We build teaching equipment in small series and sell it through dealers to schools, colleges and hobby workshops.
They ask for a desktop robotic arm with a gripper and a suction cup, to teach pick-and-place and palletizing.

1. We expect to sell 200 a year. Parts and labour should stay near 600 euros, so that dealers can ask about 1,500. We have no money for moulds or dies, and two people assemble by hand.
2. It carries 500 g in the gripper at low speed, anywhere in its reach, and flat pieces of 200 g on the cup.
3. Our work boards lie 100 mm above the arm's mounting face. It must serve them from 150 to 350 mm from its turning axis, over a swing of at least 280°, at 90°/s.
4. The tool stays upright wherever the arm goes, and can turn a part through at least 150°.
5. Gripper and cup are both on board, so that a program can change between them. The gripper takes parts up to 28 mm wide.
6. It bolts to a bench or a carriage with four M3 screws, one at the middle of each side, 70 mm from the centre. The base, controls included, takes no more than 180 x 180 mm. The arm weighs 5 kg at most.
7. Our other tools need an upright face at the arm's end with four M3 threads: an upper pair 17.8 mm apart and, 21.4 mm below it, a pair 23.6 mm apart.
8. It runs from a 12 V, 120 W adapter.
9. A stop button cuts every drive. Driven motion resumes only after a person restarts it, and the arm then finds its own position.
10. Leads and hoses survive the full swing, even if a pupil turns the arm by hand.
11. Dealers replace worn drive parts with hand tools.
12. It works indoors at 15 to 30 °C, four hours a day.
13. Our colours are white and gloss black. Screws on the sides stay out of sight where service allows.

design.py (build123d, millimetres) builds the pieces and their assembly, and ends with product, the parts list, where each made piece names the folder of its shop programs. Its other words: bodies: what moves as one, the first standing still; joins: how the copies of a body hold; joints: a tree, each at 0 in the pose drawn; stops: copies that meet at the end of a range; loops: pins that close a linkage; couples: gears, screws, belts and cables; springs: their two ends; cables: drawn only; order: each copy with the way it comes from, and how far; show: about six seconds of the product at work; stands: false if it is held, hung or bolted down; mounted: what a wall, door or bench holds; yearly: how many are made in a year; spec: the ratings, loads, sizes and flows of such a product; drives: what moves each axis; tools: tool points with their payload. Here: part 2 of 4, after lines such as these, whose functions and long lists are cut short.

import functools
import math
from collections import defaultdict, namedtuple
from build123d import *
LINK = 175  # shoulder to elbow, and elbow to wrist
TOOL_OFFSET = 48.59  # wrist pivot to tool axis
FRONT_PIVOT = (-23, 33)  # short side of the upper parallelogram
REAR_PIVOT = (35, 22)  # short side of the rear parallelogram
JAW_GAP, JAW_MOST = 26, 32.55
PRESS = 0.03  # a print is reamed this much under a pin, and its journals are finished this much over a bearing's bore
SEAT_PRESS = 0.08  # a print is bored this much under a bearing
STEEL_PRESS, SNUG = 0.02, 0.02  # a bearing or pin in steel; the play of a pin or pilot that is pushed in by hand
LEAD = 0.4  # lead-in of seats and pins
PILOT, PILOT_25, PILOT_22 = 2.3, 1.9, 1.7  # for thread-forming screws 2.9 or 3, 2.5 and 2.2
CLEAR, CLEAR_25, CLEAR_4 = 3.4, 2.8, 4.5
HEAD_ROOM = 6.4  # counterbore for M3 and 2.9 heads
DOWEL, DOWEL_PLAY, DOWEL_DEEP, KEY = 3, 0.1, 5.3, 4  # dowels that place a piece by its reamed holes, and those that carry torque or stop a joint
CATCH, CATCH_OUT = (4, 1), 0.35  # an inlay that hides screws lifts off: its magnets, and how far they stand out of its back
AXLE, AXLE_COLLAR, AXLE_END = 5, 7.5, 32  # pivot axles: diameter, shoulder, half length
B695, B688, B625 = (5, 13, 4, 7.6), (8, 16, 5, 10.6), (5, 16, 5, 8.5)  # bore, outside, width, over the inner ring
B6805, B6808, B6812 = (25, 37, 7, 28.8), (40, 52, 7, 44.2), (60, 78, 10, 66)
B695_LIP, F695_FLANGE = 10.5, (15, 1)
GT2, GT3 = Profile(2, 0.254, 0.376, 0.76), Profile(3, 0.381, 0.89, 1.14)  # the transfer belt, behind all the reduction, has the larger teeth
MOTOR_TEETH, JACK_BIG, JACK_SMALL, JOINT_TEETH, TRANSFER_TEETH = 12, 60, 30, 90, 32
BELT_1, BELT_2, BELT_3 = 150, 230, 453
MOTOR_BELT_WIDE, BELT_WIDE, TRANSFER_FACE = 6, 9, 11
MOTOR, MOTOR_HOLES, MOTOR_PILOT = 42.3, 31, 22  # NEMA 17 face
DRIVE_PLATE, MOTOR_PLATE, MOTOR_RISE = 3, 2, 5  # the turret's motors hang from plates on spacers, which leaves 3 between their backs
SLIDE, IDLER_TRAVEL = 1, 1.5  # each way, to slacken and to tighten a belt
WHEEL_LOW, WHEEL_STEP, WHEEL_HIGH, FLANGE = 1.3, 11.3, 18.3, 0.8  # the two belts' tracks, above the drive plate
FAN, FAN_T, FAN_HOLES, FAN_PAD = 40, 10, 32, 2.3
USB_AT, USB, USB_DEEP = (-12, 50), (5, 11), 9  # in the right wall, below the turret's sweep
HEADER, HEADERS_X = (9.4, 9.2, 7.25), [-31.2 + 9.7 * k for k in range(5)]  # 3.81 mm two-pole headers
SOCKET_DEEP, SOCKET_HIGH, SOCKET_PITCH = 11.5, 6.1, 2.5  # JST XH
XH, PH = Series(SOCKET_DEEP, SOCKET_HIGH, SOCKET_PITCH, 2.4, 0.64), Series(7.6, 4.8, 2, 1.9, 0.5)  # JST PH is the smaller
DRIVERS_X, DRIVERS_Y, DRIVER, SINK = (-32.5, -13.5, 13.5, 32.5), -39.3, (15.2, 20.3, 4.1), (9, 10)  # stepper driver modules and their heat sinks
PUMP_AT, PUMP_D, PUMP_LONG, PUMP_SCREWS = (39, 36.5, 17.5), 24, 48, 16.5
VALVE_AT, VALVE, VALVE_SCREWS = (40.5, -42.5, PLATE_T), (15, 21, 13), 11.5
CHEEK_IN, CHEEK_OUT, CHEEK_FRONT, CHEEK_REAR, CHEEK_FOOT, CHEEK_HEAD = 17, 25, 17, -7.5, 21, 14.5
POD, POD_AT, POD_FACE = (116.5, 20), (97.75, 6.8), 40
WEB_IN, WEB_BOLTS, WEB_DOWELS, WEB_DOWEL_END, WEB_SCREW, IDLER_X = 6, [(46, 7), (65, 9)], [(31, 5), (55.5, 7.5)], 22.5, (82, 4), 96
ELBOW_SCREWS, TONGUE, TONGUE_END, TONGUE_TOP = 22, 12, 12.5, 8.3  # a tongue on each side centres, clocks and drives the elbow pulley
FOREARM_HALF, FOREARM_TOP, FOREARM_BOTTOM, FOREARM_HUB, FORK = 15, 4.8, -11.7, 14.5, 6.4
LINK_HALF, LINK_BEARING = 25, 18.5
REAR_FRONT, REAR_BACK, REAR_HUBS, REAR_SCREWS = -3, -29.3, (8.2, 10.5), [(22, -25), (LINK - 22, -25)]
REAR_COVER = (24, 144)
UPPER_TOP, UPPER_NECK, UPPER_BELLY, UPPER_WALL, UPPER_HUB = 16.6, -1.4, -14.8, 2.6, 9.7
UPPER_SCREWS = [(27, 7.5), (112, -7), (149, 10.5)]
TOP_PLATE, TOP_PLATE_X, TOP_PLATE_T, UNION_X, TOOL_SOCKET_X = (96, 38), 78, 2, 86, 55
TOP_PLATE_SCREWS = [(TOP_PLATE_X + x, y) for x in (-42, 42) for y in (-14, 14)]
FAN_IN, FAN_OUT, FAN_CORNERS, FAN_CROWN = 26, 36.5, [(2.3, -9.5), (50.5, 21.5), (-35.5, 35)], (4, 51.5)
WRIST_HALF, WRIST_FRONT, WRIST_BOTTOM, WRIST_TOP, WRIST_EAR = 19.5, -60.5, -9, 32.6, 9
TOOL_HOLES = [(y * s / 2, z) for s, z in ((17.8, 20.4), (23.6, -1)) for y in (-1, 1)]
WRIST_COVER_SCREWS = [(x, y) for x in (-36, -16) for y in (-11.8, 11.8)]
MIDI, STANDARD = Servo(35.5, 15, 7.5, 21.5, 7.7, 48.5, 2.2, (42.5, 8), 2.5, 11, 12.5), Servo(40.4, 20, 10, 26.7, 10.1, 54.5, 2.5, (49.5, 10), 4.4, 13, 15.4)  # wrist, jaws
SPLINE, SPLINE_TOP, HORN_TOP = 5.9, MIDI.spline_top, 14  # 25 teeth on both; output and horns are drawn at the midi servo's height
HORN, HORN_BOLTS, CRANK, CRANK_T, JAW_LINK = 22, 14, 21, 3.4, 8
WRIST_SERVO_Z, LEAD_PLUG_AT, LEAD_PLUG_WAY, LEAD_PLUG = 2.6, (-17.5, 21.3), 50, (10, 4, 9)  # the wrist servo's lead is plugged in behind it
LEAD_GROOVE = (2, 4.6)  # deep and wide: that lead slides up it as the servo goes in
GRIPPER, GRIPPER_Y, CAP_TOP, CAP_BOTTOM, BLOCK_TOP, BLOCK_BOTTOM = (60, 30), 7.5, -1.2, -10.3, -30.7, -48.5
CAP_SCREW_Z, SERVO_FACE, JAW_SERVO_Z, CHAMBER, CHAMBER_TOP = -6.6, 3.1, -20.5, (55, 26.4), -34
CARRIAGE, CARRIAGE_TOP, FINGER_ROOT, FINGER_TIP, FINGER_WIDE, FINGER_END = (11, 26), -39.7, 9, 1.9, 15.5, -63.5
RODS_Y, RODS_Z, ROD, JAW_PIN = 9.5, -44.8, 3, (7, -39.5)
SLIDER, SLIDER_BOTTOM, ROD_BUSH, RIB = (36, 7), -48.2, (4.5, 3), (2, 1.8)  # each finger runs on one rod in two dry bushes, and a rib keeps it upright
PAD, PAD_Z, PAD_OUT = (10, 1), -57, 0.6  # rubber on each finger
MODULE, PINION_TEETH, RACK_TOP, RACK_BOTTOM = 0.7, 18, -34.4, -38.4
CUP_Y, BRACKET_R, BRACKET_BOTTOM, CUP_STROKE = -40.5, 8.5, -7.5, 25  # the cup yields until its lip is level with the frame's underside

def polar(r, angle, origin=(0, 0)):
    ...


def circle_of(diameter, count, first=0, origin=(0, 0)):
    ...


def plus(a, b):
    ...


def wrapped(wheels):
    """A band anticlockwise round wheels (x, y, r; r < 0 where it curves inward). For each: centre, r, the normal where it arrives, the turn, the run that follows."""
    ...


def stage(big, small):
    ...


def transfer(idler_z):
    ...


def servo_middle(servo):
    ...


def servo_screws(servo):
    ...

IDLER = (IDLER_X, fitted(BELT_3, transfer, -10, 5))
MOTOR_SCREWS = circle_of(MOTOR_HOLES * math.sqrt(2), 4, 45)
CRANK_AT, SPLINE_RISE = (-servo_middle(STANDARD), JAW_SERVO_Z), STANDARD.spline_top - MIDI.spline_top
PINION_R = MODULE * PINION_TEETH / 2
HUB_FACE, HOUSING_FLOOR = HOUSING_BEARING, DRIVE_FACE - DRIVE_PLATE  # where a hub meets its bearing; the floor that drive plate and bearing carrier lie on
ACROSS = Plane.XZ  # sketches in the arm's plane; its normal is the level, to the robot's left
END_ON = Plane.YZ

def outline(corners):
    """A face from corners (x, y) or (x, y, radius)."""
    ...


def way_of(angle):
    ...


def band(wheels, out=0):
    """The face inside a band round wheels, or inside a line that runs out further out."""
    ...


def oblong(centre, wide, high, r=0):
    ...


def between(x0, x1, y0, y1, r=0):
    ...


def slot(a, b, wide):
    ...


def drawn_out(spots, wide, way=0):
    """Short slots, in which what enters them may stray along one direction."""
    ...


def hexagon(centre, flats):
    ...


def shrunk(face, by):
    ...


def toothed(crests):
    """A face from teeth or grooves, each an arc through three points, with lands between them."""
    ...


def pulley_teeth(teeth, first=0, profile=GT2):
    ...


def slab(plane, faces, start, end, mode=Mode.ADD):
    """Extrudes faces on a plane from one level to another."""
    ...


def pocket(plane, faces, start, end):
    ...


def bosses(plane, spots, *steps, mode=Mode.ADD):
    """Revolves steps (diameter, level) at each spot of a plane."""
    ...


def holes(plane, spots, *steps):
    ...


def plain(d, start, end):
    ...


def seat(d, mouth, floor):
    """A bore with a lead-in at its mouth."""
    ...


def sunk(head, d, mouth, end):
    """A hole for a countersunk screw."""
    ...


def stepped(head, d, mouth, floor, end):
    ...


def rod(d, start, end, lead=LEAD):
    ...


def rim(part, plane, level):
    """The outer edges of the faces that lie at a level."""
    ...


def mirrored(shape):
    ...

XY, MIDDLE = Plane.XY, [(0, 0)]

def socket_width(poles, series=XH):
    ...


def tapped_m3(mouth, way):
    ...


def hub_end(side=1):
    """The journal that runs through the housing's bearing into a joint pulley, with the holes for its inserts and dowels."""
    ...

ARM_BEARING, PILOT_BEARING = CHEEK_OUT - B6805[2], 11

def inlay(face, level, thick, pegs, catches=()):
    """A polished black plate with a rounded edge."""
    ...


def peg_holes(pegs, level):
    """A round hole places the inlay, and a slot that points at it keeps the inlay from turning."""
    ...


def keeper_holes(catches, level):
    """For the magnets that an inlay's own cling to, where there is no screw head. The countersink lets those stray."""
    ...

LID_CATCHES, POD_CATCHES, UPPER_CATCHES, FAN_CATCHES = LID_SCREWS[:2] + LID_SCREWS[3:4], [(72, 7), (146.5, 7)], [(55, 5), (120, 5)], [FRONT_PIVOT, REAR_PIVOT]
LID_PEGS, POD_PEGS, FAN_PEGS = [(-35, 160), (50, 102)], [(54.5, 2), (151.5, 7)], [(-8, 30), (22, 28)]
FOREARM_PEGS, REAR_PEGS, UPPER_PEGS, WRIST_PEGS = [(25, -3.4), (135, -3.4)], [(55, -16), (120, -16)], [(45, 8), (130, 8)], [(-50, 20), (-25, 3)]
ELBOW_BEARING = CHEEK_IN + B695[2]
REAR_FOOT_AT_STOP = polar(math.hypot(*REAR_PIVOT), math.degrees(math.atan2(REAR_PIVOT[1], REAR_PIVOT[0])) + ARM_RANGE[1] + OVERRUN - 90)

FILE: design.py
def cheek():
    """What both cheeks share: the plate, its hollow pod and the elbow bearing's seat."""
    edge = [(0, 0, CHEEK_FOOT), (26, CHEEK_REAR - 10, -10), (152, CHEEK_REAR - 25, -25), (LINK, 0, CHEEK_HEAD), (LINK - 2, CHEEK_FRONT - 14, 14), (24, CHEEK_FRONT + 20, -20)]
    with BuildPart() as part:
        slab(ACROSS, band(edge), CHEEK_IN, CHEEK_OUT)
        fillet(rim(part, ACROSS, CHEEK_OUT), 0.6)
        holes(ACROSS, [REAR_FOOT_AT_STOP], *plain(2 * (REAR_HUBS[0] + 1), CHEEK_IN, CHEEK_OUT))  # room for the rear link's foot when the arm is right back
        slab(ACROSS, oblong(POD_AT, *POD, 6), CHEEK_OUT - 1, POD_FACE)
        fillet(rim(part, ACROSS, POD_FACE), 1.6)
        pocket(ACROSS, oblong((115, POD_AT[1]), 54, 11, 3), CHEEK_OUT, POD_FACE)
        holes(ACROSS, [(LINK, 0)], *seat(B695[1] - SEAT_PRESS, CHEEK_IN, ELBOW_BEARING), *plain(B695_LIP, ELBOW_BEARING, CHEEK_OUT))
        holes(ACROSS, [WEB_SCREW], *stepped(HEAD_ROOM, CLEAR, POD_FACE, CHEEK_OUT - 1, CHEEK_IN))
        holes(ACROSS, WEB_BOLTS, *plain(CLEAR, POD_FACE, CHEEK_IN))
        peg_holes(POD_PEGS, POD_FACE)
        keeper_holes(POD_CATCHES, POD_FACE)
    return part.part


BOLT_SEAT = 22.4


def make_left_cheek():
    with BuildPart() as part:
        add(cheek())
        holes(ACROSS, MIDDLE, *seat(B6805[1] - SEAT_PRESS, CHEEK_OUT, ARM_BEARING), *plain(B6805[1] - 3.5, ARM_BEARING, CHEEK_IN))
        holes(ACROSS, WEB_DOWELS, *seat(KEY - PRESS, CHEEK_IN, WEB_DOWEL_END))
        holes(ACROSS, WEB_BOLTS, *plain(HEAD_ROOM, POD_FACE, BOLT_SEAT))
    return part.part


def make_right_cheek():
    with BuildPart() as part:
        add(cheek())
        bosses(ACROSS, MIDDLE, *plain(B6805[3] - 0.2, CHEEK_OUT, HUB_FACE))
        hub_end(-1)
        holes(ACROSS, WEB_DOWELS, *seat(KEY + SNUG, CHEEK_IN, WEB_DOWEL_END + 0.8))
        holes(ACROSS, MIDDLE, *seat(B688[0] + SNUG, CHEEK_IN, CHEEK_OUT))
        pocket(ACROSS, [hexagon(spot, 5.8) for spot in WEB_BOLTS], BOLT_SEAT, POD_FACE)
        mirror(about=ACROSS, mode=Mode.REPLACE)
    return part.part


@functools.cache
def make_left_pod_inlay():
    return inlay(oblong(POD_AT, POD[0] - 4, POD[1] - 4, 4.2), POD_FACE, 2.6, POD_PEGS, POD_CATCHES)


def make_right_pod_inlay():
    return mirrored(make_left_pod_inlay())


IDLER_PIN, TENSIONER_AT = 12, 9.5


@functools.cache
def make_left_web():
    x, z = IDLER
    with BuildPart() as web:
        slab(ACROSS, outline([(24, CHEEK_REAR, 2), (131, CHEEK_REAR, 1), (131, -3.5, 1), (63, CHEEK_FRONT - 0.5, 8), (24, CHEEK_FRONT - 0.5, 6)]), WEB_IN, CHEEK_IN)
        slab(ACROSS, outline([(26, -5.5, 2), (70, 6, 2), (70, 12.5, 2), (26, 12.5, 2)]), 0, WEB_IN)  # bridge between the belt's runs
        slab(ACROSS, slot((x, z - IDLER_TRAVEL), (x, z + IDLER_TRAVEL), B625[3] - 0.5), B625[2], WEB_IN)
        pocket(ACROSS, slot((x, z - IDLER_TRAVEL), (x, z + IDLER_TRAVEL), B625[0] + 0.2), 0, IDLER_PIN + 0.2)
        holes(XY, [(x, -TENSIONER_AT)], *stepped(4, CLEAR, CHEEK_REAR, CHEEK_REAR + 3, z))
        holes(ACROSS, WEB_BOLTS, *plain(CLEAR, 0, CHEEK_IN))
        holes(ACROSS, WEB_DOWELS, *seat(KEY + SNUG, 0, 1), *seat(KEY + SNUG, CHEEK_IN, 2)[::-1])
        holes(ACROSS, [WEB_SCREW], *plain(PILOT, WEB_IN, CHEEK_IN))
    return web.part


def make_right_web():
    return mirrored(make_left_web())


# ================================================================ forearm, x from the wrist
def make_forearm():
    edge = [(0, 0, 7), (15, FOREARM_BOTTOM + 10, 10), (158, FOREARM_BOTTOM - 15, -15), (LINK, 0, FOREARM_HUB), (152, FOREARM_TOP + 12, -12), (11, FOREARM_TOP + 12, -12)]
    with BuildPart() as arm:
        slab(ACROSS, band(edge), -FOREARM_HALF, FOREARM_HALF)
        fillet(rim(arm, ACROSS, FOREARM_HALF) + rim(arm, ACROSS, -FOREARM_HALF), 1)
        bosses(ACROSS, MIDDLE, *plain(AXLE_COLLAR, -WRIST_HALF + B695[2], WRIST_HALF - B695[2]))
        pocket(ACROSS, outline([(57, FOREARM_BOTTOM - 1), (LINK + 20, -20), (LINK + 20, 20), (121, 20), (121, 3.3)]), -FORK, FORK)  # fork, and the belt's way when folded
        pocket(ACROSS, slot((LINK, 0), (LINK + 20, 0), TONGUE + 0.2), -TONGUE_TOP - 0.2, TONGUE_TOP + 0.2)
        holes(ACROSS, circle_of(ELBOW_SCREWS, 3, 180, (LINK, 0)), *sunk(5.1, CLEAR_25, FOREARM_HALF, 0), *plain(PILOT_25, 0, 3 - FOREARM_HALF))
        for way in (-1, 1):
            face, floor = way * FOREARM_HALF, way * (FOREARM_HALF - B695[2])
            holes(ACROSS, [(LINK, 0)], *seat(B695[1] - SEAT_PRESS, face, floor), *plain(B695_LIP, floor, 0))
            holes(ACROSS, MIDDLE, *seat(AXLE - PRESS, way * (WRIST_HALF - B695[2]), 0))
            peg_holes(FOREARM_PEGS, face)
    return arm.part


@functools.cache
def make_left_forearm_inlay():
    top, bottom = FOREARM_TOP - 1.8, FOREARM_BOTTOM + 1.8
    return inlay(outline([(12.5, -7, 2.5), (15, bottom, 2.5), (152, bottom, 4), (152, top, 4), (16, top, 3)]), FOREARM_HALF, 1.4, FOREARM_PEGS)


def make_right_forearm_inlay():
    return mirrored(make_left_forearm_inlay())


# ================================================================ levelling links, x from the lower or front pivot
def link_bearings(spots):
    holes(ACROSS, spots, *seat(B695[1] - SEAT_PRESS, LINK_BEARING, LINK_BEARING + B695[2]), *plain(B695_LIP, LINK_BEARING + B695[2], LINK_HALF))


@functools.cache
def make_left_rear_link():
    edge = [(0, 0, REAR_HUBS[0]), (19, REAR_BACK + 5, 5), (LINK - 19, REAR_BACK + 5, 5), (LINK, 0, REAR_HUBS[1]), (LINK - 29, REAR_FRONT + 25, -25), (26, REAR_FRONT + 25, -25)]
    with BuildPart() as link:
        slab(ACROSS, band(edge), LINK_BEARING, LINK_HALF)
        fillet(rim(link, ACROSS, LINK_HALF), 0.6)
        slab(ACROSS, between(27, LINK - 27, REAR_FRONT - 3, REAR_FRONT), 0, LINK_BEARING)  # half of the front wall
        pocket(XY, [between(a, b, 0, -7) for a, b in ((45, 60), (69, 106), (115, 130))], REAR_FRONT - 3, REAR_FRONT)  # windows
        link_bearings([(0, 0), (LINK, 0)])
        holes(ACROSS, REAR_SCREWS, *sunk(5.1, CLEAR_25, LINK_HALF, LINK_BEARING))
        peg_holes(REAR_PEGS, LINK_HALF)
    return link.part


def make_right_rear_link():
    return mirrored(make_left_rear_link())


def make_rear_cover():
    (first, z), (last, _) = REAR_SCREWS
    with BuildPart() as cover:
        slab(XY, between(*REAR_COVER, 1.5 - LINK_HALF, LINK_HALF - 1.5, 3), REAR_BACK - 2, REAR_BACK)
        fillet(rim(cover, XY, REAR_BACK - 2), 1)
        slab(ACROSS, between(first, last, REAR_BACK, REAR_BACK + 2.6), -LINK_BEARING, LINK_BEARING)
        slab(ACROSS, [between(x - 3.5, x + 3.5, REAR_BACK, z + 3.4, 2) for x in (first, last)], -LINK_BEARING, LINK_BEARING)
        for way in (-1, 1):
            holes(ACROSS, REAR_SCREWS, *plain(PILOT_25, way * LINK_BEARING, way * (LINK_BEARING - 11)))
    return cover.part


@functools.cache
def make_left_rear_inlay():
    return inlay(outline([(23.5, -6.5, 2), (46, -25.8, 2), (LINK - 46, -25.8, 2), (LINK - 23.5, -6.5, 2)]), LINK_HALF, 2.2, REAR_PEGS)


def make_right_rear_inlay():
    return mirrored(make_left_rear_inlay())


def upper_face():
    return band([(0, 0, UPPER_HUB), (16, UPPER_NECK - 8, -8), (33.5, UPPER_NECK - 6, -6), (52, UPPER_BELLY + 6, 6), (119, UPPER_BELLY + 6, 6), (140, UPPER_NECK - 6, -6),
                 (161, UPPER_NECK - 6, -6), (LINK, 0, UPPER_HUB), (164, UPPER_TOP - 12, 12), (13, UPPER_TOP - 8, 8)])


WRIST_AXLE_END = 23.5


def upper_half():
    fork = WRIST_HALF + 0.5
    with BuildPart() as link:
        slab(ACROSS, upper_face(), 0, LINK_HALF)
        fillet(rim(link, ACROSS, LINK_HALF), 1.2)
        pocket(ACROSS, shrunk(upper_face(), UPPER_WALL) & between(22, LINK + 11, -20, 20), 0, LINK_BEARING)
        pocket(ACROSS, outline([(LINK - 11, UPPER_NECK + UPPER_WALL), (LINK - 3, -3.5), (LINK + 11, -3.5), (LINK + 11, UPPER_TOP - 3), (LINK - 11, UPPER_TOP - 3)]), 0, LINK_BEARING)  # open to the elbow, for loom and hose
        pocket(ACROSS, outline([(-12, -12), (19.5, -12), (19.5, 6.5, 5), (0, 13), (-12, 13)]), 0, fork)  # room for the wrist and its plug
        bosses(ACROSS, MIDDLE, *plain(AXLE_COLLAR, WRIST_HALF, fork))
        holes(ACROSS, MIDDLE, *seat(AXLE - PRESS, WRIST_HALF, WRIST_AXLE_END))
        link_bearings([(LINK, 0)])
        slab(ACROSS, drawn_out(UPPER_SCREWS, 8), 0, LINK_BEARING)
        slab(XY, [between(x - 3.5, x + 3.5, -10.5, -LINK_BEARING) for x, y in TOP_PLATE_SCREWS if y < 0], UPPER_TOP - 9, UPPER_TOP - 1)
        holes(XY, [s for s in TOP_PLATE_SCREWS if s[1] < 0], *plain(PILOT_25, UPPER_TOP, UPPER_TOP - 9))
        pocket(XY, oblong((TOP_PLATE_X - 3, 0), 62, 20, 3), UPPER_TOP - UPPER_WALL, UPPER_TOP)
        pocket(XY, oblong((43, 0), 7, 7, 1), UPPER_BELLY, UPPER_NECK + 1)  # the wrist servo's lead leaves here
        peg_holes(UPPER_PEGS, LINK_HALF)
        keeper_holes(UPPER_CATCHES, LINK_HALF)
    return link.part


UPPER_SCREW_SEAT, UPPER_SPIGOT = 7, 5.5


def make_left_upper_link():
    """The two axles place the halves lengthwise, so spigots and screws lie in slots along the link; the spigots keep the seam level."""
    with BuildPart() as link:
        add(upper_half())
        pocket(ACROSS, drawn_out(UPPER_SCREWS, 6), UPPER_SCREW_SEAT, LINK_HALF)
        pocket(ACROSS, drawn_out(UPPER_SCREWS, CLEAR), 0, UPPER_SCREW_SEAT)
        pocket(ACROSS, drawn_out(UPPER_SCREWS, UPPER_SPIGOT + 0.2), 0, 1.4)
        extrude([ACROSS * mouth for mouth in drawn_out(UPPER_SCREWS, UPPER_SPIGOT + 0.2 + 2 * LEAD)], amount=LEAD, taper=45, mode=Mode.SUBTRACT)
    return link.part


def make_right_upper_link():
    with BuildPart() as link:
        add(upper_half())
        bosses(ACROSS, UPPER_SCREWS, (UPPER_SPIGOT, 0), (UPPER_SPIGOT, -0.9), (UPPER_SPIGOT - 0.6, -1.2))
        holes(ACROSS, UPPER_SCREWS, *plain(PILOT, -1.2, 14))
        mirror(about=ACROSS, mode=Mode.REPLACE)
    return link.part


@functools.cache
def make_left_upper_inlay():
    edge = [(18, 8, 4.5), (24, 1.2, 4), (36.5, 1.2, 7), (50, -11.7, 4), (121, -11.7, 4), (138, 2.2, 7), (152, 2.2, 4), (158, 8.5, 4.5), (152, 14.7, 4), (24, 14.7, 4)]
    return inlay(outline(edge), LINK_HALF, 2.6, UPPER_PEGS, UPPER_CATCHES)


def make_right_upper_inlay():
    return mirrored(make_left_upper_inlay())


def make_top_plate():
    with BuildPart() as plate:
        slab(XY, oblong((TOP_PLATE_X, 0), *TOP_PLATE, 6), 0, TOP_PLATE_T)
        fillet(rim(plate, XY, TOP_PLATE_T), 1)
        holes(XY, TOP_PLATE_SCREWS, *sunk(5.1, CLEAR_25, TOP_PLATE_T, 0))
        holes(XY, [(UNION_X, 0)], *plain(10.2, 0, TOP_PLATE_T))
        pocket(XY, oblong((TOOL_SOCKET_X, 0), socket_width(3) + 0.1, SOCKET_HIGH + 0.1), 0, TOP_PLATE_T)
    return plate.part


def fan_face():
    bottom, rear, front = FAN_CORNERS
    with BuildSketch() as fan:
        with BuildLine():
            Polyline(front, bottom, rear)
            ThreePointArc(rear, FAN_CROWN, front)
        make_face()
        fillet(fan.vertices(), 7.5)
    return fan.face()


FAN_PIVOTS, FAN_SCREW_SEAT = [(0, 0), FRONT_PIVOT, REAR_PIVOT], FAN_OUT - CATCH_OUT - 1.65


@functools.cache
def make_left_elbow_plate():
    roof = (shrunk(fan_face(), 1.2) - shrunk(fan_face(), 3.6)) & outline([(-9, 36), (27, 28), (32, 55), (-14, 55)])
    with BuildPart() as plate:
        slab(ACROSS, fan_face(), FAN_IN, FAN_OUT)
        fillet(rim(plate, ACROSS, FAN_OUT), 1.7)
        slab(ACROSS, roof, 0.1, FAN_IN)  # half of the hood over loom and hose
        bosses(ACROSS, MIDDLE, *plain(AXLE_COLLAR, ELBOW_BEARING, FAN_IN))
        for pivot, mouth in zip(FAN_PIVOTS, (ELBOW_BEARING, FAN_IN, FAN_IN)):
            holes(ACROSS, [pivot], *seat(AXLE + SNUG, mouth, AXLE_END))
        holes(ACROSS, FAN_PIVOTS, *stepped(6, CLEAR, FAN_OUT, FAN_SCREW_SEAT, AXLE_END))
        peg_holes(FAN_PEGS, FAN_OUT)
    return plate.part


def make_right_elbow_plate():
    return mirrored(make_left_elbow_plate())


@functools.cache
def make_left_elbow_inlay():
    return inlay(shrunk(fan_face(), 1.9), FAN_OUT, 3, FAN_PEGS, FAN_CATCHES)


def make_right_elbow_inlay():
    return mirrored(make_left_elbow_inlay())


def make_link_axle():
    with BuildPart() as axle:
        bosses(XY, MIDDLE, *rod(AXLE, -AXLE_END, AXLE_END, 0.3))
        bosses(XY, MIDDLE, *plain(AXLE_COLLAR, -LINK_BEARING, LINK_BEARING))
        for way in (-1, 1):
            holes(XY, MIDDLE, *tapped_m3(way * AXLE_END, -way))
    return axle.part


def make_elbow_axle():
    with BuildPart() as axle:
        bosses(XY, MIDDLE, *rod(AXLE, -AXLE_END, AXLE_END, 0.3))
        for way in (-1, 1):
            holes(XY, MIDDLE, *tapped_m3(way * AXLE_END, -way))
    return axle.part


def make_elbow_spacer():
    with BuildPart() as spacer:
        bosses(XY, MIDDLE, *plain(AXLE_COLLAR, 0, CHEEK_IN - FOREARM_HALF))
        holes(XY, MIDDLE, *plain(AXLE + 0.2, 0, CHEEK_IN - FOREARM_HALF))
    return spacer.part


def make_wrist_axle():
    with BuildPart() as axle:
        bosses(XY, MIDDLE, *rod(AXLE, -WRIST_AXLE_END, WRIST_AXLE_END, 0.3))
    return axle.part


# ================================================================ wrist, about its lower pivot
WRIST_SERVO = Pos(-TOOL_OFFSET, 0, WRIST_SERVO_Z) * Rot(0, 180, 0)
WRIST_SERVO_SCREWS = [(-TOOL_OFFSET - x, y) for x, y in servo_screws(MIDI)[:2]]
SERVO_FRONT, SERVO_REAR, COVER_TOP = -TOOL_OFFSET - MIDI.axis - 0.2, -TOOL_OFFSET - MIDI.axis + MIDI.long + 0.2, WRIST_SERVO_Z - MIDI.up
LEAD_SEAT = polar(LEAD_PLUG[1] / 2, LEAD_PLUG_WAY - 90, LEAD_PLUG_AT)


def make_wrist_block():
    ear = WRIST_HALF - B695[2]
    edge = [(WRIST_FRONT + 4, WRIST_BOTTOM + 4, 4), (0, 0, WRIST_EAR), (1.5, 15.5, -6), (*FRONT_PIVOT, WRIST_EAR + 0.3), (-42, WRIST_TOP + 8, -8), (WRIST_FRONT + 4, WRIST_TOP - 4, 4)]
    with BuildPart() as block:
        slab(ACROSS, band(edge), -WRIST_HALF, WRIST_HALF)
        fillet(rim(block, ACROSS, WRIST_HALF) + rim(block, ACROSS, -WRIST_HALF), 1.2)
        pocket(ACROSS, between(-10, 12, -12, 26), -ear, ear)  # fork for the forearm
        pocket(ACROSS, outline([(SERVO_REAR, 13), (0, 13), (0, 38), (SERVO_REAR, 38)]), 2 - ear, ear - 2)
        pocket(XY, between(SERVO_FRONT, SERVO_REAR, -MIDI.wide / 2 - 0.2, MIDI.wide / 2 + 0.2), WRIST_BOTTOM, WRIST_SERVO_Z + MIDI.down + 0.3)
        pocket(XY, between(SERVO_REAR, -10, -MIDI.wide / 2 - 0.2, MIDI.wide / 2 + 0.2), WRIST_BOTTOM, WRIST_SERVO_Z)
        pocket(XY, oblong((SERVO_REAR, 0), 2 * LEAD_GROOVE[0], LEAD_GROOVE[1], 1), WRIST_SERVO_Z, WRIST_SERVO_Z + MIDI.down)
        top = polar(LEAD_PLUG[2], LEAD_PLUG_WAY, LEAD_SEAT)
        slab(ACROSS, outline([LEAD_SEAT, (LEAD_SEAT[0], 12), (top[0], 12), top]), -LEAD_PLUG[0] / 2, LEAD_PLUG[0] / 2)  # seat of the lead's socket
        pocket(XY, between(SERVO_FRONT, -10, -ear, ear), WRIST_BOTTOM, COVER_TOP)
        holes(XY, WRIST_SERVO_SCREWS, *plain(PILOT_22, WRIST_SERVO_Z, WRIST_SERVO_Z + 8.5))
        holes(XY, WRIST_COVER_SCREWS, *plain(PILOT_25, COVER_TOP, COVER_TOP + 8))
        holes(END_ON, TOOL_HOLES, *plain(4, WRIST_FRONT, WRIST_FRONT + 5.5))
        for way in (-1, 1):
            holes(ACROSS, [(0, 0), FRONT_PIVOT], *seat(B695[1] - SEAT_PRESS, way * WRIST_HALF, way * ear))
            holes(ACROSS, MIDDLE, *plain(F695_FLANGE[0] + 0.2, way * WRIST_HALF, way * (WRIST_HALF - F695_FLANGE[1])))
            holes(ACROSS, [FRONT_PIVOT], *plain(B695_LIP, way * ear, 0))
            peg_holes(WRIST_PEGS, way * WRIST_HALF)
    return block.part


def make_wrist_cover():
    half = WRIST_HALF - B695[2] - 0.2
    with BuildPart() as cover:
        slab(XY, between(SERVO_FRONT + 0.2, -10, -half, half, 1), WRIST_BOTTOM, COVER_TOP)
        pocket(XY, slot((-TOOL_OFFSET, 0), (WRIST_FRONT, 0), 12), WRIST_BOTTOM, COVER_TOP)
        holes(XY, WRIST_COVER_SCREWS, *sunk(5.1, CLEAR_25, WRIST_BOTTOM, COVER_TOP))
    return cover.part


@functools.cache
def make_left_wrist_inlay():
    with BuildSketch() as face:
        add(outline([(WRIST_FRONT + 2.4, WRIST_BOTTOM + 2.4, 2), (0, WRIST_BOTTOM + 2.4), (0, 0), (-2, 6), (-7.5, 11, 8), (-17.5, 25), (-23, 33), (-32, 34.5), (-41, WRIST_TOP - 2.6, 6), (WRIST_FRONT + 2.4, WRIST_TOP - 2.6, 2)]))
        Circle(F695_FLANGE[0] / 2 + 0.4, mode=Mode.SUBTRACT)
        with Locations(FRONT_PIVOT):
            Circle(UPPER_HUB + 0.7, mode=Mode.SUBTRACT)
    sharp = [v for v in face.vertices() if min(math.dist((v.X, v.Y), c) - r for c, r in (((0, 0), F695_FLANGE[0] / 2 + 0.4), (FRONT_PIVOT, UPPER_HUB + 0.7))) < 0.01]
    return inlay(face.face().fillet_2d(1.3, sharp), WRIST_HALF, 1.5, WRIST_PEGS)


def make_right_wrist_inlay():
    return mirrored(make_left_wrist_inlay())


# ================================================================ tool, about its axis at the wrist's underside
HORN_FACE = WRIST_SERVO_Z - HORN_TOP - WRIST_BOTTOM
LUG = (STANDARD.long / 2 + 0.2, 27, 13)  # the frame's two lugs: from, to, width


def make_gripper_cap():
    front = GRIPPER_Y - GRIPPER[1] / 2 - 1.5
    with BuildPart() as cap:
        slab(XY, between(-GRIPPER[0] / 2, GRIPPER[0] / 2, front, GRIPPER_Y + GRIPPER[1] / 2, 3), CAP_BOTTOM, CAP_TOP)
        slab(XY, band([(0, CUP_Y, BRACKET_R), (21.5, front - 12, -12), (21, front + 3, 1), (-21, front + 3, 1), (-21.5, front - 12, -12)]), BRACKET_BOTTOM, CAP_TOP)
        chamfer(rim(cap, XY, CAP_TOP), 0.5)
        holes(XY, [(0, CUP_Y)], *plain(10.2, BRACKET_BOTTOM, CAP_TOP))
        holes(XY, MIDDLE, *seat(HORN + 0.2, CAP_TOP, HORN_FACE), *plain(6.4, HORN_FACE, CAP_BOTTOM))
        holes(XY, circle_of(HORN_BOLTS, 4, 45), *stepped(6, CLEAR, CAP_BOTTOM, HORN_FACE - 3.8, HORN_FACE))
        for way in (-1, 1):
            pocket(XY, between(way * (LUG[0] - 0.2), way * (LUG[1] + 0.1), SERVO_FACE - 0.1, SERVO_FACE + LUG[2] + 0.1), CAP_BOTTOM, CAP_TOP - 1.6)
            holes(END_ON, [(GRIPPER_Y, CAP_SCREW_Z)], *sunk(4.1, 2.3, way * GRIPPER[0] / 2, way * LUG[1]))
    return cap.part


JAW_SERVO = Pos(CRANK_AT[0], SERVO_FACE, CRANK_AT[1]) * Rot(90, 0, 0)
ROD_SPOTS = [(GRIPPER_Y + y, RODS_Z) for y in (-RODS_Y, RODS_Y)]
PINION_PIN, PINION_PIN_TOP = (4, 5.5, 7, 0.8), BLOCK_TOP - 0.2  # shank, journal, head, head's height

def make_gripper_frame():
    back, wall = GRIPPER_Y + GRIPPER[1] / 2 - 3, CHAMBER[1] / 2
    with BuildPart() as frame:
        slab(XY, oblong((0, GRIPPER_Y), *GRIPPER, 3), BLOCK_BOTTOM, BLOCK_TOP)
        slab(XY, between(-GRIPPER[0] / 2, GRIPPER[0] / 2, SERVO_FACE, back, 1), BLOCK_TOP, CAP_BOTTOM)
        slab(XY, [between(way * LUG[0], way * LUG[1], SERVO_FACE, SERVO_FACE + LUG[2], 0.8) for way in (-1, 1)], CAP_BOTTOM, CAP_TOP - 1.8)
        pocket(XY, between(-LUG[0], LUG[0], SERVO_FACE, back), BLOCK_TOP, CAP_BOTTOM)
        holes(ACROSS, [plus(s, CRANK_AT) for s in servo_screws(STANDARD)], *plain(PILOT, -SERVO_FACE, -SERVO_FACE - 8.5))
        pocket(XY, oblong((0, GRIPPER_Y), *CHAMBER), BLOCK_BOTTOM, CHAMBER_TOP)
        pocket(XY, [between(-CHAMBER[0] / 2, CHAMBER[0] / 2, GRIPPER_Y + way * wall, GRIPPER_Y + way * (wall - RIB[0] - 0.4)) for way in (-1, 1)], CHAMBER_TOP, RACK_TOP + RIB[1] + 0.3)
        pocket(ACROSS, slot(JAW_PIN, plus(JAW_PIN, (JAW_MOST / 2, 0)), 6.8), 0, GRIPPER[1])
        holes(XY, [(0, GRIPPER_Y)], *seat(PINION_PIN[0] - PRESS, BLOCK_TOP, CHAMBER_TOP + 1), *seat(PINION_PIN[0] - PRESS, CHAMBER_TOP, CHAMBER_TOP + 0.5)[::-1])
        for way in (-1, 1):
            holes(END_ON, ROD_SPOTS, *seat(ROD - PRESS, way * GRIPPER[0] / 2, 0))
            holes(END_ON, [(GRIPPER_Y, CAP_SCREW_Z)], *plain(1.5, way * LUG[1], way * LUG[0]))
    return frame.part


def make_finger():
    """x from the face of its pad. The second finger is the same piece, turned half round."""
    long, wide = CARRIAGE
    step, lean, thick = math.pi * MODULE, math.tan(math.radians(20)), math.pi * MODULE / 4 - 0.04
    tooth = ((-thick - 1.25 * MODULE * lean, -1.25 * MODULE), (-thick + MODULE * lean, MODULE), (thick - MODULE * lean, MODULE), (thick + 1.25 * MODULE * lean, -1.25 * MODULE))
    teeth = [(-JAW_GAP / 2 + (k + 0.5) * step + x, y - PINION_R) for k in range(-3, 8) for x, y in tooth]
    root, outer, inner, tail = teeth[0][1], -wide / 2, SLIDER[1] - wide / 2, long - SLIDER[0]
    with BuildPart() as finger:
        slab(ACROSS, outline([(PAD_OUT, FINGER_END, 0.4), (FINGER_TIP, FINGER_END, 0.4), (FINGER_ROOT, BLOCK_BOTTOM), (PAD_OUT, BLOCK_BOTTOM)]), -FINGER_WIDE / 2, FINGER_WIDE / 2)
        holes(END_ON, [(0, PAD_Z)], *plain(PAD[0] + 0.3, 0, PAD[1]))
        slab(XY, between(0, long, outer, -inner - 0.3), BLOCK_BOTTOM, CARRIAGE_TOP)
        slab(XY, between(tail, 0, outer, inner), SLIDER_BOTTOM, CARRIAGE_TOP)
        slab(XY, between(tail, long, outer, root), CARRIAGE_TOP, RACK_TOP)
        slab(XY, between(tail, long, outer, outer + RIB[0]), RACK_TOP, RACK_TOP + RIB[1])
        slab(XY, outline([*teeth, (teeth[-1][0], outer), (teeth[0][0], outer)]), RACK_BOTTOM, RACK_TOP)  # rack
        holes(END_ON, [(-RODS_Y, RODS_Z)], *plain(ROD + 0.4, tail, long))
        for mouth, way in ((tail, 1), (long, -1)):
            holes(END_ON, [(-RODS_Y, RODS_Z)], *seat(ROD_BUSH[0] - PRESS, mouth, mouth + way * ROD_BUSH[1]))
        holes(ACROSS, [JAW_PIN], *plain(4, -outer, -outer - 4.6))
    return finger.part


def make_pinion():
    base, root, tip = PINION_R * math.cos(math.radians(20)), PINION_R - 1.25 * MODULE, PINION_R + MODULE

    def half(r):
        pressure = math.acos(min(base / r, 1))
        return (math.pi * MODULE / 4 - 0.04) / PINION_R + math.tan(math.radians(20)) - math.radians(20) - math.tan(pressure) + pressure

    with BuildPart() as pinion:
        with BuildSketch(XY.offset(RACK_BOTTOM)):
            with BuildLine():
                for k in range(PINION_TEETH):
                    middle, following = (math.pi / 2 + math.tau * n / PINION_TEETH for n in (k, k + 1))
                    rise, fall = ([way_of(middle + way * half(r)) * r for r in (root, base, PINION_R, tip)] for way in (-1, 1))
                    for flank in (rise, fall):
                        Line(*flank[:2])
                        ThreePointArc(*flank[1:])
                    Line(rise[-1], fall[-1])
                    Line(fall[0], way_of(following - half(root)) * root)
            make_face()
            Circle(PINION_PIN[1] / 2 + 0.1, mode=Mode.SUBTRACT)
        extrude(amount=RACK_TOP - RACK_BOTTOM)
    return pinion.part


def make_pinion_pin():
    """Its shoulder stops on the frame, and leaves the pinion free."""
    shank, seat_d, head, high = PINION_PIN
    with BuildPart() as pin:
        bosses(XY, MIDDLE, *plain(head, RACK_BOTTOM - 0.1 - high, RACK_BOTTOM - 0.1), *plain(seat_d, RACK_BOTTOM - 0.1, CHAMBER_TOP), *plain(shank, CHAMBER_TOP, PINION_PIN_TOP - 0.3), (shank - 0.6, PINION_PIN_TOP))
    return pin.part


def make_finger_rod():
    with BuildPart() as bar:
        bosses(XY, MIDDLE, *rod(ROD, -GRIPPER[0] / 2, GRIPPER[0] / 2, 0.3))
    return bar.part


JAW_LINK_T, JAW_BUSH = 1.5, (6, 4.8, 3.1)  # bush: foot, journal, bore
LINK_LEVEL = HORN_TOP + SPLINE_RISE - SERVO_FACE - CRANK_T - 0.1 - JAW_LINK_T
BUSH_FOOT = LINK_LEVEL - 0.1 - (CARRIAGE[1] / 2 - GRIPPER_Y)
BUSH_LONG = BUSH_FOOT + JAW_LINK_T + 0.2


def make_jaw_bush():
    foot, neck, bore = JAW_BUSH
    with BuildPart() as bush:
        bosses(XY, MIDDLE, *plain(foot, 0, BUSH_FOOT), *plain(neck, BUSH_FOOT, BUSH_LONG))
        holes(XY, MIDDLE, *plain(bore, 0, BUSH_LONG))
    return bush.part


CRANK_BUSH_FOOT, CRANK_BUSH_LONG = 0.8, 2.5


def make_crank_bush():
    """A nut that locks the servo arm's screw; the link runs on it, between its flange and the arm."""
    foot, neck, _ = JAW_BUSH
    with BuildPart() as bush:
        bosses(XY, MIDDLE, *plain(foot, 0, CRANK_BUSH_FOOT), *plain(neck, CRANK_BUSH_FOOT, CRANK_BUSH_LONG))
        holes(XY, MIDDLE, *plain(3, 0, CRANK_BUSH_LONG))
    return bush.part


def jaw_link_face():
    with BuildSketch() as link:
        add(slot((0, 0), (JAW_LINK, 0), 8))
        with Locations((0, 0), (JAW_LINK, 0)):
            Circle(JAW_BUSH[1] / 2 + 0.1, mode=Mode.SUBTRACT)
    return link.face()


def make_jaw_link():
    with BuildPart() as link:
        slab(XY, jaw_link_face(), 0, JAW_LINK_T)
    return link.part


# ================================================================ bought pieces
def revolved(*steps, bore=None):
    with BuildPart() as part:
        bosses(XY, MIDDLE, *steps)
        if bore:
            holes(XY, MIDDLE, *plain(bore, steps[0][1], steps[-1][1]))
    return part.part


def cross_recess(wide, top, deep):
    for turn in (XY, XY.rotated((0, 0, 90))):
        pocket(turn, oblong((0, 0), wide, wide / 5), top - deep, top)


def make_pan_screw(d, long):
    with BuildPart() as screw:
        bosses(XY, MIDDLE, (0.2 * d, -long), (d, 0.8 * d - long), (d, 0), (1.9 * d, 0), (1.9 * d, 0.48 * d), (1.24 * d, 0.83 * d))
        cross_recess(d, 0.83 * d, 0.45 * d)
    return screw.part


def make_sunk_screw(d, long):
    with BuildPart() as screw:
        bosses(XY, MIDDLE, (0.2, -long), (d, 1.2 * d - long), (d, -d / 2), (2 * d, 0))
        cross_recess(1.1 * d, 0, 0.35 * d)
    return screw.part


def make_cap_screw(d, long):
    head, key = {3: (5.5, 2.5), 4: (7, 3)}[d]
    with BuildPart() as screw:
        bosses(XY, MIDDLE, (0.77 * d, -long), (d, 0.12 * d - long), (d, 0), (head, 0), (head, 0.9 * d), (head - 0.5, d))
        pocket(XY, hexagon((0, 0), key), 0.45 * d, d)
    return screw.part


def make_button_screw(long, d=3):
    k = d / 3
    with BuildPart() as screw:
        bosses(XY, MIDDLE, (2.3 * k, -long), (d, 0.36 * k - long), (d, 0), *((k * across, k * z) for across, z in ((5.7, 0), (5.7, 0.25), (5.2, 0.66), (4, 1.3), (2.5, 1.65))))
        pocket(XY, hexagon((0, 0), {3: 2, 4: 2.5}[d]), 0.6 * k, 1.65 * k)
    return screw.part


def make_set_screw(long):
    with BuildPart() as screw:
        bosses(XY, MIDDLE, (2.3, -long), (3, 0.36 - long), (3, 0))
        pocket(XY, hexagon((0, 0), 1.5), -1.56, 0)
    return screw.part


def make_nut(d, flats, high):
    with BuildPart() as nut:
        slab(XY, hexagon((0, 0), flats), 0, high)
        bosses(XY, MIDDLE, (flats, 0), (1.16 * flats, 0.14 * high), (1.16 * flats, 0.86 * high), (flats, high), mode=Mode.INTERSECT)
        holes(XY, MIDDLE, *plain(d, 0, high))
    return nut.part


def make_lock_nut(d, flats, high, over):
    with BuildPart() as nut:
        add(make_nut(d, flats, high))
        bosses(XY, MIDDLE, (0.94 * flats, high), (0.8 * flats, over))
        holes(XY, MIDDLE, *plain(d, 0, over))
    return nut.part


def make_insert(d, long):
    return revolved(*plain(d + 1, -long, 0), bore=d)


def make_dowel(d, long):
    return revolved(*rod(d, 0, long, 0.1 * d))


def make_inner_ring(bore, outside, wide, shoulder):
    return revolved(*plain(shoulder, 0, wide), bore=bore)


def make_outer_ring(bore, outside, wide, shoulder):
    with BuildPart() as ring:
        bosses(XY, MIDDLE, *rod(outside, 0, wide, 0.3))
        shield = (outside + shoulder) / 2 + 0.2 * (outside - shoulder)
        holes(XY, MIDDLE, *stepped(shield, shoulder + 0.2, 0, 0.3, wide - 0.3), *plain(shield, wide - 0.3, wide))
    return ring.part


def make_flanged_ring():
    with BuildPart() as ring:
        bosses(XY, MIDDLE, *plain(F695_FLANGE[0], B695[2] - F695_FLANGE[1], B695[2]))
        holes(XY, MIDDLE, *plain(B695[1] - 0.7, 0, B695[2]))
        add(make_outer_ring(*B695))
    return ring.part


def belt(wheels, teeth, wide, first, profile=GT2):
    """A toothed belt round wheels; its first tooth lies so far past where it arrives at the first of them."""
    path, (pitch, land, back, deep) = wrapped(wheels), profile

    def point(s, out):
        s %= teeth * pitch
        for centre, r, normal, turn, run in path:
            if s <= r * turn + run + 1e-6:
                leaves = way_of(normal + (min(s, r * turn) / r))
                return centre + leaves * (r + out) + Vector(-leaves.Y, leaves.X) * max(s - r * turn, 0)
            s -= r * turn + run

    tooth = ((-0.29 * pitch, -land), (0, 0.06 - land - deep), (0.29 * pitch, -land))
    inside = toothed([[point(first + k * pitch + along, out) for along, out in tooth] for k in range(teeth)])
    with BuildPart() as loop:
        slab(XY, Face(band(wheels, back).outer_wire(), [inside.outer_wire()]), -wide / 2, wide / 2)
    return loop.part


def make_stage_belt(big, small, centres, length, wide):
    wheels = stage(big, small)(centres)
    _, r, _, turn, _ = wrapped(wheels)[0]
    return belt(wheels, length // GT2.pitch, wide, r * turn / 2)


def make_transfer_belt():
    return belt(transfer(IDLER[1]), BELT_3 // GT3.pitch, BELT_WIDE, 0, GT3)


def motor_lead(long, out=0):
    return 0, -MOTOR / 2 - out, 5.4 - long


def motor_face(corner):
    half = MOTOR / 2
    return outline([c for x, y in ((1, 1), (-1, 1), (-1, -1), (1, -1)) for c in [(x * half, y * (half - corner)), (x * (half - corner), y * half)][:: x * y]])


def make_motor_caps(long):
    x, y, z = motor_lead(long)
    with BuildPart() as caps:
        slab(XY, motor_face(4.5), -8, 0)
        slab(XY, motor_face(4.5), -long, 9 - long)
        bosses(XY, MIDDLE, *plain(MOTOR_PILOT, 0, 2))
        holes(XY, MIDDLE, *plain(5.2, -7, 2))
        holes(XY, MOTOR_SCREWS, *plain(3, 0, -4.5))
        pocket(XY, oblong((x, y), 6.3, 4), z - 1.7, z + 1.7)
    return caps.part


def make_motor_stator(long):
    with BuildPart() as stator:
        slab(XY, motor_face(5.5), 9 - long, -8)
    return stator.part


def make_motor_shaft(long):
    with BuildPart() as shaft:
        bosses(XY, MIDDLE, *rod(5, -6.8, long, 0.3))
        pocket(XY, between(2, 3, -3, 3), 2.3, long)
    return shaft.part


MOTOR_HUB = MOTOR_RISE + MOTOR_PLATE + 0.2
SET_SCREW_Z = (MOTOR_HUB + WHEEL_STEP) / 2


def make_motor_pulley():
    with BuildPart() as pulley:
        bosses(XY, MIDDLE, *plain(13, MOTOR_HUB, WHEEL_STEP))
        slab(XY, pulley_teeth(MOTOR_TEETH), WHEEL_STEP, WHEEL_HIGH)
        bosses(XY, MIDDLE, *plain(11, WHEEL_HIGH, WHEEL_HIGH + FLANGE))
        holes(XY, MIDDLE, *plain(5, MOTOR_HUB, WHEEL_HIGH + FLANGE))
        holes(END_ON, [(0, SET_SCREW_Z)], *plain(3, 0, 7))
    return pulley.part


SERVO_LEAD, JAW_SERVO_LEAD = (MIDI.axis - MIDI.long, 0, 4 - MIDI.down), (STANDARD.axis, 0, 4 - STANDARD.down)


def servo_case(servo, ears, lead):
    middle = servo_middle(servo)
    with BuildPart() as case:
        slab(XY, oblong((middle, 0), servo.long, servo.wide, 1), -servo.down, servo.up)
        for z in (servo.ear_t + 1, 4 - servo.down):
            pocket(XY, oblong((middle, 0), servo.long + 4, servo.wide + 4) - oblong((middle, 0), servo.long - 0.5, servo.wide - 0.5, 0.8), z, z + 0.25)
        slab(XY, [between(middle, middle + way * servo.ears / 2, -servo.wide / 2, servo.wide / 2, 1.2) for way in ears], 0, servo.ear_t)
        holes(XY, servo_screws(servo), *plain(servo.hole, 0, servo.ear_t))
        bosses(XY, MIDDLE, *plain(servo.collar, servo.up, servo.up + 1.5))
        holes(XY, MIDDLE, *plain(SPLINE + 0.3, servo.spline_top - 5.5, servo.up + 1.5))
        with Locations(lead):
            Box(3, 4.4, 3, mode=Mode.SUBTRACT)
    return case.part


def make_wrist_servo():
    return servo_case(MIDI, [-1], SERVO_LEAD)  # the front lug is cut off to clear the tool face


def make_jaw_servo():
    return servo_case(STANDARD, [-1, 1], JAW_SERVO_LEAD)


def spline_face(play=0):
    return outline([polar(SPLINE / 2 + play - 0.25 * (k % 2), 360 * k / 50) for k in range(50)])


def make_servo_output():
    with BuildPart() as output:
        bosses(XY, MIDDLE, *plain(SPLINE, MIDI.up - 0.4, MIDI.up + 1.8))
        slab(XY, spline_face(), MIDI.up + 1.8, SPLINE_TOP)
        holes(XY, MIDDLE, *plain(3, SPLINE_TOP, SPLINE_TOP - 5))
    return output.part


def horn_socket():
    pocket(XY, spline_face(0.01), MIDI.up + 2, SPLINE_TOP)
    holes(XY, MIDDLE, *plain(3.2, SPLINE_TOP, HORN_TOP))


def make_disc_horn():
    with BuildPart() as horn:
        bosses(XY, MIDDLE, *plain(9, MIDI.up + 2, HORN_TOP - 2.2), *plain(HORN, HORN_TOP - 2.2, HORN_TOP))
        horn_socket()
        holes(XY, circle_of(HORN_BOLTS, 4, 45), *plain(3, HORN_TOP - 2.2, HORN_TOP))
    return horn.part


def make_servo_arm():
    with BuildPart() as arm:
        slab(XY, band([(0, 0, 5.6), (12, -15.3, -12), (CRANK, 0, 3.1), (12, 15.3, -12)]), HORN_TOP - CRANK_T, HORN_TOP)
        chamfer(rim(arm, XY, HORN_TOP), 0.4)
        bosses(XY, MIDDLE, *plain(10, MIDI.up + 2, HORN_TOP - 1))
        slab(XY, between(-1, 5, 2, 7.5, 1), MIDI.up + 2, HORN_TOP - 0.6)  # the arm's own pinch screw
        holes(ACROSS, [(2, HORN_TOP - 2.5)], *plain(2.2, -7.5, -6))
        horn_socket()
        holes(XY, [(CRANK, 0), (CRANK - 8, 0)], *plain(3, HORN_TOP - CRANK_T, HORN_TOP))
    return arm.part


def make_fan_frame():
    with BuildPart() as frame:
        slab(XY, oblong((0, 0), FAN, FAN, 3.4), 0, FAN_T)
        holes(XY, MIDDLE, *plain(FAN - 2.4, 0, FAN_T))
        bosses(XY, MIDDLE, *plain(20, 0, 1.8))
        slab(XY, [slot(polar(8, a), polar(FAN / 2 - 1.5, a), 2.6) for a in (45, 135, 225, 315)], 0, 1.8)
        holes(XY, circle_of(FAN_HOLES * math.sqrt(2), 4, 45), *plain(CLEAR, 0, FAN_T))
    return frame.part


def make_fan_rotor():
    with BuildPart() as rotor:
        bosses(XY, MIDDLE, *plain(3, 1.8, 2.2), (20, 2.2), (20, FAN_T - 1.2), (18.6, FAN_T - 0.5))
        with PolarLocations(13.2, 7):
            with Locations((0, 0, 5.8)):
                Box(9, 8.5, 0.7, rotation=(40, 0, 0))
    return rotor.part


def make_pump():
    """Along z from its middle: the motor behind, the head and its two barbs in front."""
    with BuildPart() as pump:
        bosses(XY, MIDDLE, (8, -PUMP_LONG / 2), (8, 1.5 - PUMP_LONG / 2), (PUMP_D, 1.5 - PUMP_LONG / 2), (PUMP_D, 7), (PUMP_D - 1, 7), (PUMP_D - 1, 8), (PUMP_D, 8), (PUMP_D, PUMP_LONG / 2))
        bosses(XY, [(-5, -5), (5, -5)], (2.7, PUMP_LONG / 2), (2.7, PUMP_LONG / 2 + 3), (3.2, PUMP_LONG / 2 + 3), (2.4, PUMP_LONG / 2 + 6))
        holes(XY, [(-5, -5), (5, -5)], *plain(1.5, PUMP_LONG / 2 - 2, PUMP_LONG / 2 + 6))
    return pump.part


VALVE_PORTS = [(x, VALVE[2] / 2) for x in (-3.5, 3.5)]


def make_valve():
    """Standing on z = 0; the ports point to -y: one to the pump, one to the cup. The third vents through the coil's end."""
    with BuildPart() as valve:
        slab(XY, oblong((0, 0), VALVE[0], VALVE[1], 0.8), 0, VALVE[2])
        bosses(ACROSS, [(0, VALVE[2] / 2)], *plain(VALVE[2] - 1, VALVE[1] / 2, VALVE[1] / 2 + 7))
        slab(ACROSS, oblong((0, VALVE[2] / 2), VALVE[0], VALVE[2], 2), VALVE[1] / 2 + 3, VALVE[1] / 2 + 7)
        bosses(ACROSS, VALVE_PORTS, (2.7, VALVE[1] / 2 + 7), (2.7, VALVE[1] / 2 + 10), (3.2, VALVE[1] / 2 + 10), (2.4, VALVE[1] / 2 + 13))
        holes(ACROSS, VALVE_PORTS, *plain(1.5, VALVE[1] / 2 + 5, VALVE[1] / 2 + 13))
    return valve.part


def contacts(poles, series, play=0):
    return [oblong(((k - (poles - 1) / 2) * series.pitch, series.high / 2 - 0.45), series.pin + play, series.pin + play) for k in range(poles)]


def make_socket(poles, series=XH):
    """Lying on z = 0 with its mouth at y = 0, open to -y."""
    wide, high = socket_width(poles, series), series.high
    with BuildPart() as socket:
        slab(XY, between(-wide / 2, wide / 2, 0, series.deep), 0, high)
        pocket(XY, between(0.8 - wide / 2, wide / 2 - 0.8, 0, 5.5), 0.9, high - 0.9)
        pocket(XY, [between(x - 0.6, x + 0.6, 0, 3.5) for x in (2 - wide / 2, wide / 2 - 2)], 3, high)
        slab(ACROSS, contacts(poles, series), -5.5, -1.2)
    return socket.part


PLUG_OUT = 2.5


def make_plug(poles, series=XH):
    wide, high = socket_width(poles, series), series.high
    with BuildPart() as plug:
        slab(XY, between(0.82 - wide / 2, wide / 2 - 0.82, -PLUG_OUT, 5.5), 0.89, high - 0.89)
        slab(XY, [between(x - 0.5, x + 0.5, -PLUG_OUT, 3.4) for x in (2 - wide / 2, wide / 2 - 2)], 3, high - 0.2)
        pocket(ACROSS, contacts(poles, series, 0.02), -5.5, -1)
    return plug.part


LEAD_PLUG_IN, LEAD_PLUG_OUT = 6, 4


def make_lead_socket():
    """A servo lead's three-pole socket, open to +z."""
    wide, thick, long = LEAD_PLUG
    with BuildPart() as socket:
        slab(XY, oblong((0, 0), thick, wide, 0.4), 0, long)
        pocket(XY, oblong((0, 0), thick - 1.4, wide - 2.2), long - LEAD_PLUG_IN, long)
    return socket.part


def make_lead_plug():
    wide, thick, long = LEAD_PLUG
    with BuildPart() as plug:
        slab(XY, oblong((0, 0), thick - 1.38, wide - 2.2, 0.3), long - LEAD_PLUG_IN, long + LEAD_PLUG_OUT)
    return plug.part


def make_driver():
    """A DRV8825 module on its two rows of pins, with the heat sink on its chip; z = 0 is the controller's face."""
    (wide, long, high), (sink, fins) = DRIVER, SINK
    with BuildPart() as driver:
        slab(XY, [oblong((x, 0), 2.5, long) for x in (-6.35, 6.35)], 0, high - 1.6)
        slab(XY, oblong((0, 0), wide, long), high - 1.6, high)
        slab(XY, oblong((0, 0), sink, sink), high, high + fins)
        pocket(XY, [oblong((0, y), sink, 1.2) for y in (-3, -1, 1, 3)], high + 3, high + fins)
    return driver.part


def make_header():
    wide, deep, high = HEADER
    with BuildPart() as header:
        slab(XY, between(-wide / 2, wide / 2, 0, deep), 0, high)
        slab(ACROSS, outline([(-1.7, high), (1.7, high), (1.7, high + 1.6, 0.5), (-1.7, high + 1.6, 0.5)]), -3, 0)
        pocket(XY, between(0.7 - wide / 2, wide / 2 - 0.7, 0, 7), 1, high - 0.9)
        slab(ACROSS, [oblong((x, 3.6), 0.8, 0.8) for x in (-1.905, 1.905)], -7, -1.5)
    return header.part


TERMINAL_OUT = 9.2


def make_terminal_plug():
    wide, _, high = HEADER
    with BuildPart() as plug:
        slab(XY, between(0.72 - wide / 2, wide / 2 - 0.72, 0, 7), 0.99, high - 0.89)
        slab(END_ON, outline([(0, 0.3), (0, 8), (-2.5, 11.1), (-TERMINAL_OUT, 11.1), (-TERMINAL_OUT, 0.3)]), -4.2, 4.2)
        pocket(ACROSS, [oblong((x, 3.6), 0.82, 0.82) for x in (-1.905, 1.905)], -7, -1.3)
        pocket(ACROSS, [oblong((x, 3.6), 2.6, 3) for x in (-1.905, 1.905)], TERMINAL_OUT - 1.5, TERMINAL_OUT)
        holes(XY, [(x, -6) for x in (-1.905, 1.905)], *plain(2.8, 9, 11.1))
    return plug.part


STOP_DEEP, BUTTON_DEEP, JACK_DEEP = 20, 14, 13


def make_stop_body():
    with BuildPart() as body:
        bosses(XY, MIDDLE, *plain(15, -STOP_DEEP, -8), *plain(16, -8, 0), (18, 0), (18, 3.5), (16.5, 5), (13, 5), (13, 9))
        slab(XY, [oblong((x, 0), 0.5, 2.8) for x in (-3, 3)], -STOP_DEEP - 4, -STOP_DEEP)
    return body.part


def make_stop_head():
    with BuildPart() as head:
        bosses(XY, MIDDLE, (20.5, 9), (22, 9.8), (22, 15.5))
        fillet(rim(head, XY, 15.5), 2.6)
        pocket(XY, oblong((0, 0), 12.4, 12.4, 6.19) - oblong((0, 0), 11.6, 11.6, 5.79), 15.1, 15.5)
    return head.part


def make_ring_nut(d, outside, high, flutes):
    with BuildPart() as nut:
        bosses(XY, MIDDLE, *plain(outside, 0, high))
        holes(XY, circle_of(outside + 0.3, flutes), *plain(0.9, 0, high))
        holes(XY, MIDDLE, *plain(d, 0, high))
    return nut.part


def make_button_body():
    """z = 0 is the panel's back."""
    with BuildPart() as body:
        bosses(XY, MIDDLE, *plain(9.5, 4 - BUTTON_DEEP, 0), *plain(7, 0, 6.5), *plain(3, 6.5, 11))
        slab(XY, [oblong((x, 0), 0.5, 2.4) for x in (-2, 2)], -BUTTON_DEEP, 4 - BUTTON_DEEP)
    return body.part


def make_button_cap():
    with BuildPart() as cap:
        bosses(XY, MIDDLE, *plain(6, 7.5, 13))
        fillet(rim(cap, XY, 13), 0.9)
        holes(XY, MIDDLE, *plain(3, 7.5, 11))
    return cap.part


def make_power_jack():
    """z = 0 is the panel's back."""
    with BuildPart() as jack:
        bosses(XY, MIDDLE, *plain(10, 4 - JACK_DEEP, 0), *plain(8, 0, 4.2))
        holes(XY, MIDDLE, *seat(5.7, 4.2, -5))
        bosses(XY, MIDDLE, *plain(2.4, -5, 3))
        slab(XY, [oblong((x, 0), 0.5, 2.8) for x in (-2.5, 2.5)], -JACK_DEEP, 4 - JACK_DEEP)
    return jack.part


def make_usb_socket():
    """USB type C; z = 0 is the underside of its flange."""
    with BuildPart() as socket:
        slab(XY, oblong((0, 0), *USB, 2), -USB_DEEP, 0)
        slab(XY, oblong((0, 0), USB[0] + 2.5, USB[1] + 3, 3), 0, 1)
        pocket(XY, oblong((0, 0), 2.56, 8.34, 1.2) - oblong((0, 0), 0.7, 6.7), -5.2, 1)
    return socket.part


UNION_DROP, UNION_REACH, COLLAR = -11, 13, 5.6


def make_union():
    """Bulkhead elbow: z = 0 is the plate's underside; the second leg points to +x."""
    with BuildPart() as union:
        bosses(XY, MIDDLE, *plain(9, UNION_DROP - 4.5, -4), *plain(13, -4, 0), *plain(10, 0, TOP_PLATE_T + 3))
        bosses(END_ON, [(0, UNION_DROP)], *plain(8.6, 0, UNION_REACH))
        holes(XY, MIDDLE, *stepped(COLLAR, 4.1, TOP_PLATE_T + 3, TOP_PLATE_T + 1, UNION_DROP - 2))
        holes(END_ON, [(0, UNION_DROP)], *plain(4.1, 0, UNION_REACH))
    return union.part


def make_release_collar():
    with BuildPart() as collar:
        bosses(XY, MIDDLE, *plain(COLLAR, -2, 1))
        slab(XY, oblong((0, 0), 9, 7, 3.4), 1, 2.3)
        holes(XY, MIDDLE, *plain(4.1, -2, 2.3))
    return collar.part


FITTING_HIGH = 12.5


def make_cup_fitting():
    with BuildPart() as fitting:
        bosses(XY, MIDDLE, (4.2, -4), (5, -3.5), (5, 0), (7.4, 0), (7.4, 3.5), (8.6, 4.5), (8.6, FITTING_HIGH - 1), (7, FITTING_HIGH))
        slab(XY, hexagon((0, 0), 9), 4.5, 9.5)
        holes(XY, MIDDLE, *plain(COLLAR, FITTING_HIGH, FITTING_HIGH - 2), *stepped(4.1, 2.5, FITTING_HIGH - 2, 3, -4))
    return fitting.part


CUP_NUT, GUIDE_TOP, GUIDE_BOTTOM, STEM_HEX, STEM_END, CUP_LIP = 3.2, 2.6, -11, -47.5, -54.5, -73.5  # the lip hangs 10 below the finger tips


def make_cup_guide():
    return revolved(*rod(10, GUIDE_BOTTOM, GUIDE_TOP), bore=6.1)


def make_cup_stem():
    with BuildPart() as stem:
        bosses(XY, MIDDLE, (4, STEM_END - 6), (5, STEM_END - 3), (4, STEM_END - 3), (4, STEM_END), *plain(6.8, STEM_END, GUIDE_BOTTOM - CUP_STROKE), *plain(6, GUIDE_BOTTOM - CUP_STROKE, GUIDE_TOP), *plain(9.4, GUIDE_TOP, GUIDE_TOP + 1))
        slab(XY, hexagon((0, 0), 9.5), STEM_END, STEM_HEX)
        holes(XY, MIDDLE, *stepped(5, 2.5, GUIDE_TOP + 1, GUIDE_TOP - 4, STEM_END - 6))
    return stem.part


def make_cup_spring():
    wire, turns = 0.5, 12
    path = Helix((GUIDE_BOTTOM - STEM_HEX - wire) / turns, GUIDE_BOTTOM - STEM_HEX - wire, 3.9, (0, 0, STEM_HEX + wire / 2))
    with BuildPart() as spring:
        sweep(Plane(path @ 0, z_dir=path % 0) * Face(Wire.make_circle(wire / 2)), path, is_frenet=True)
    return spring.part
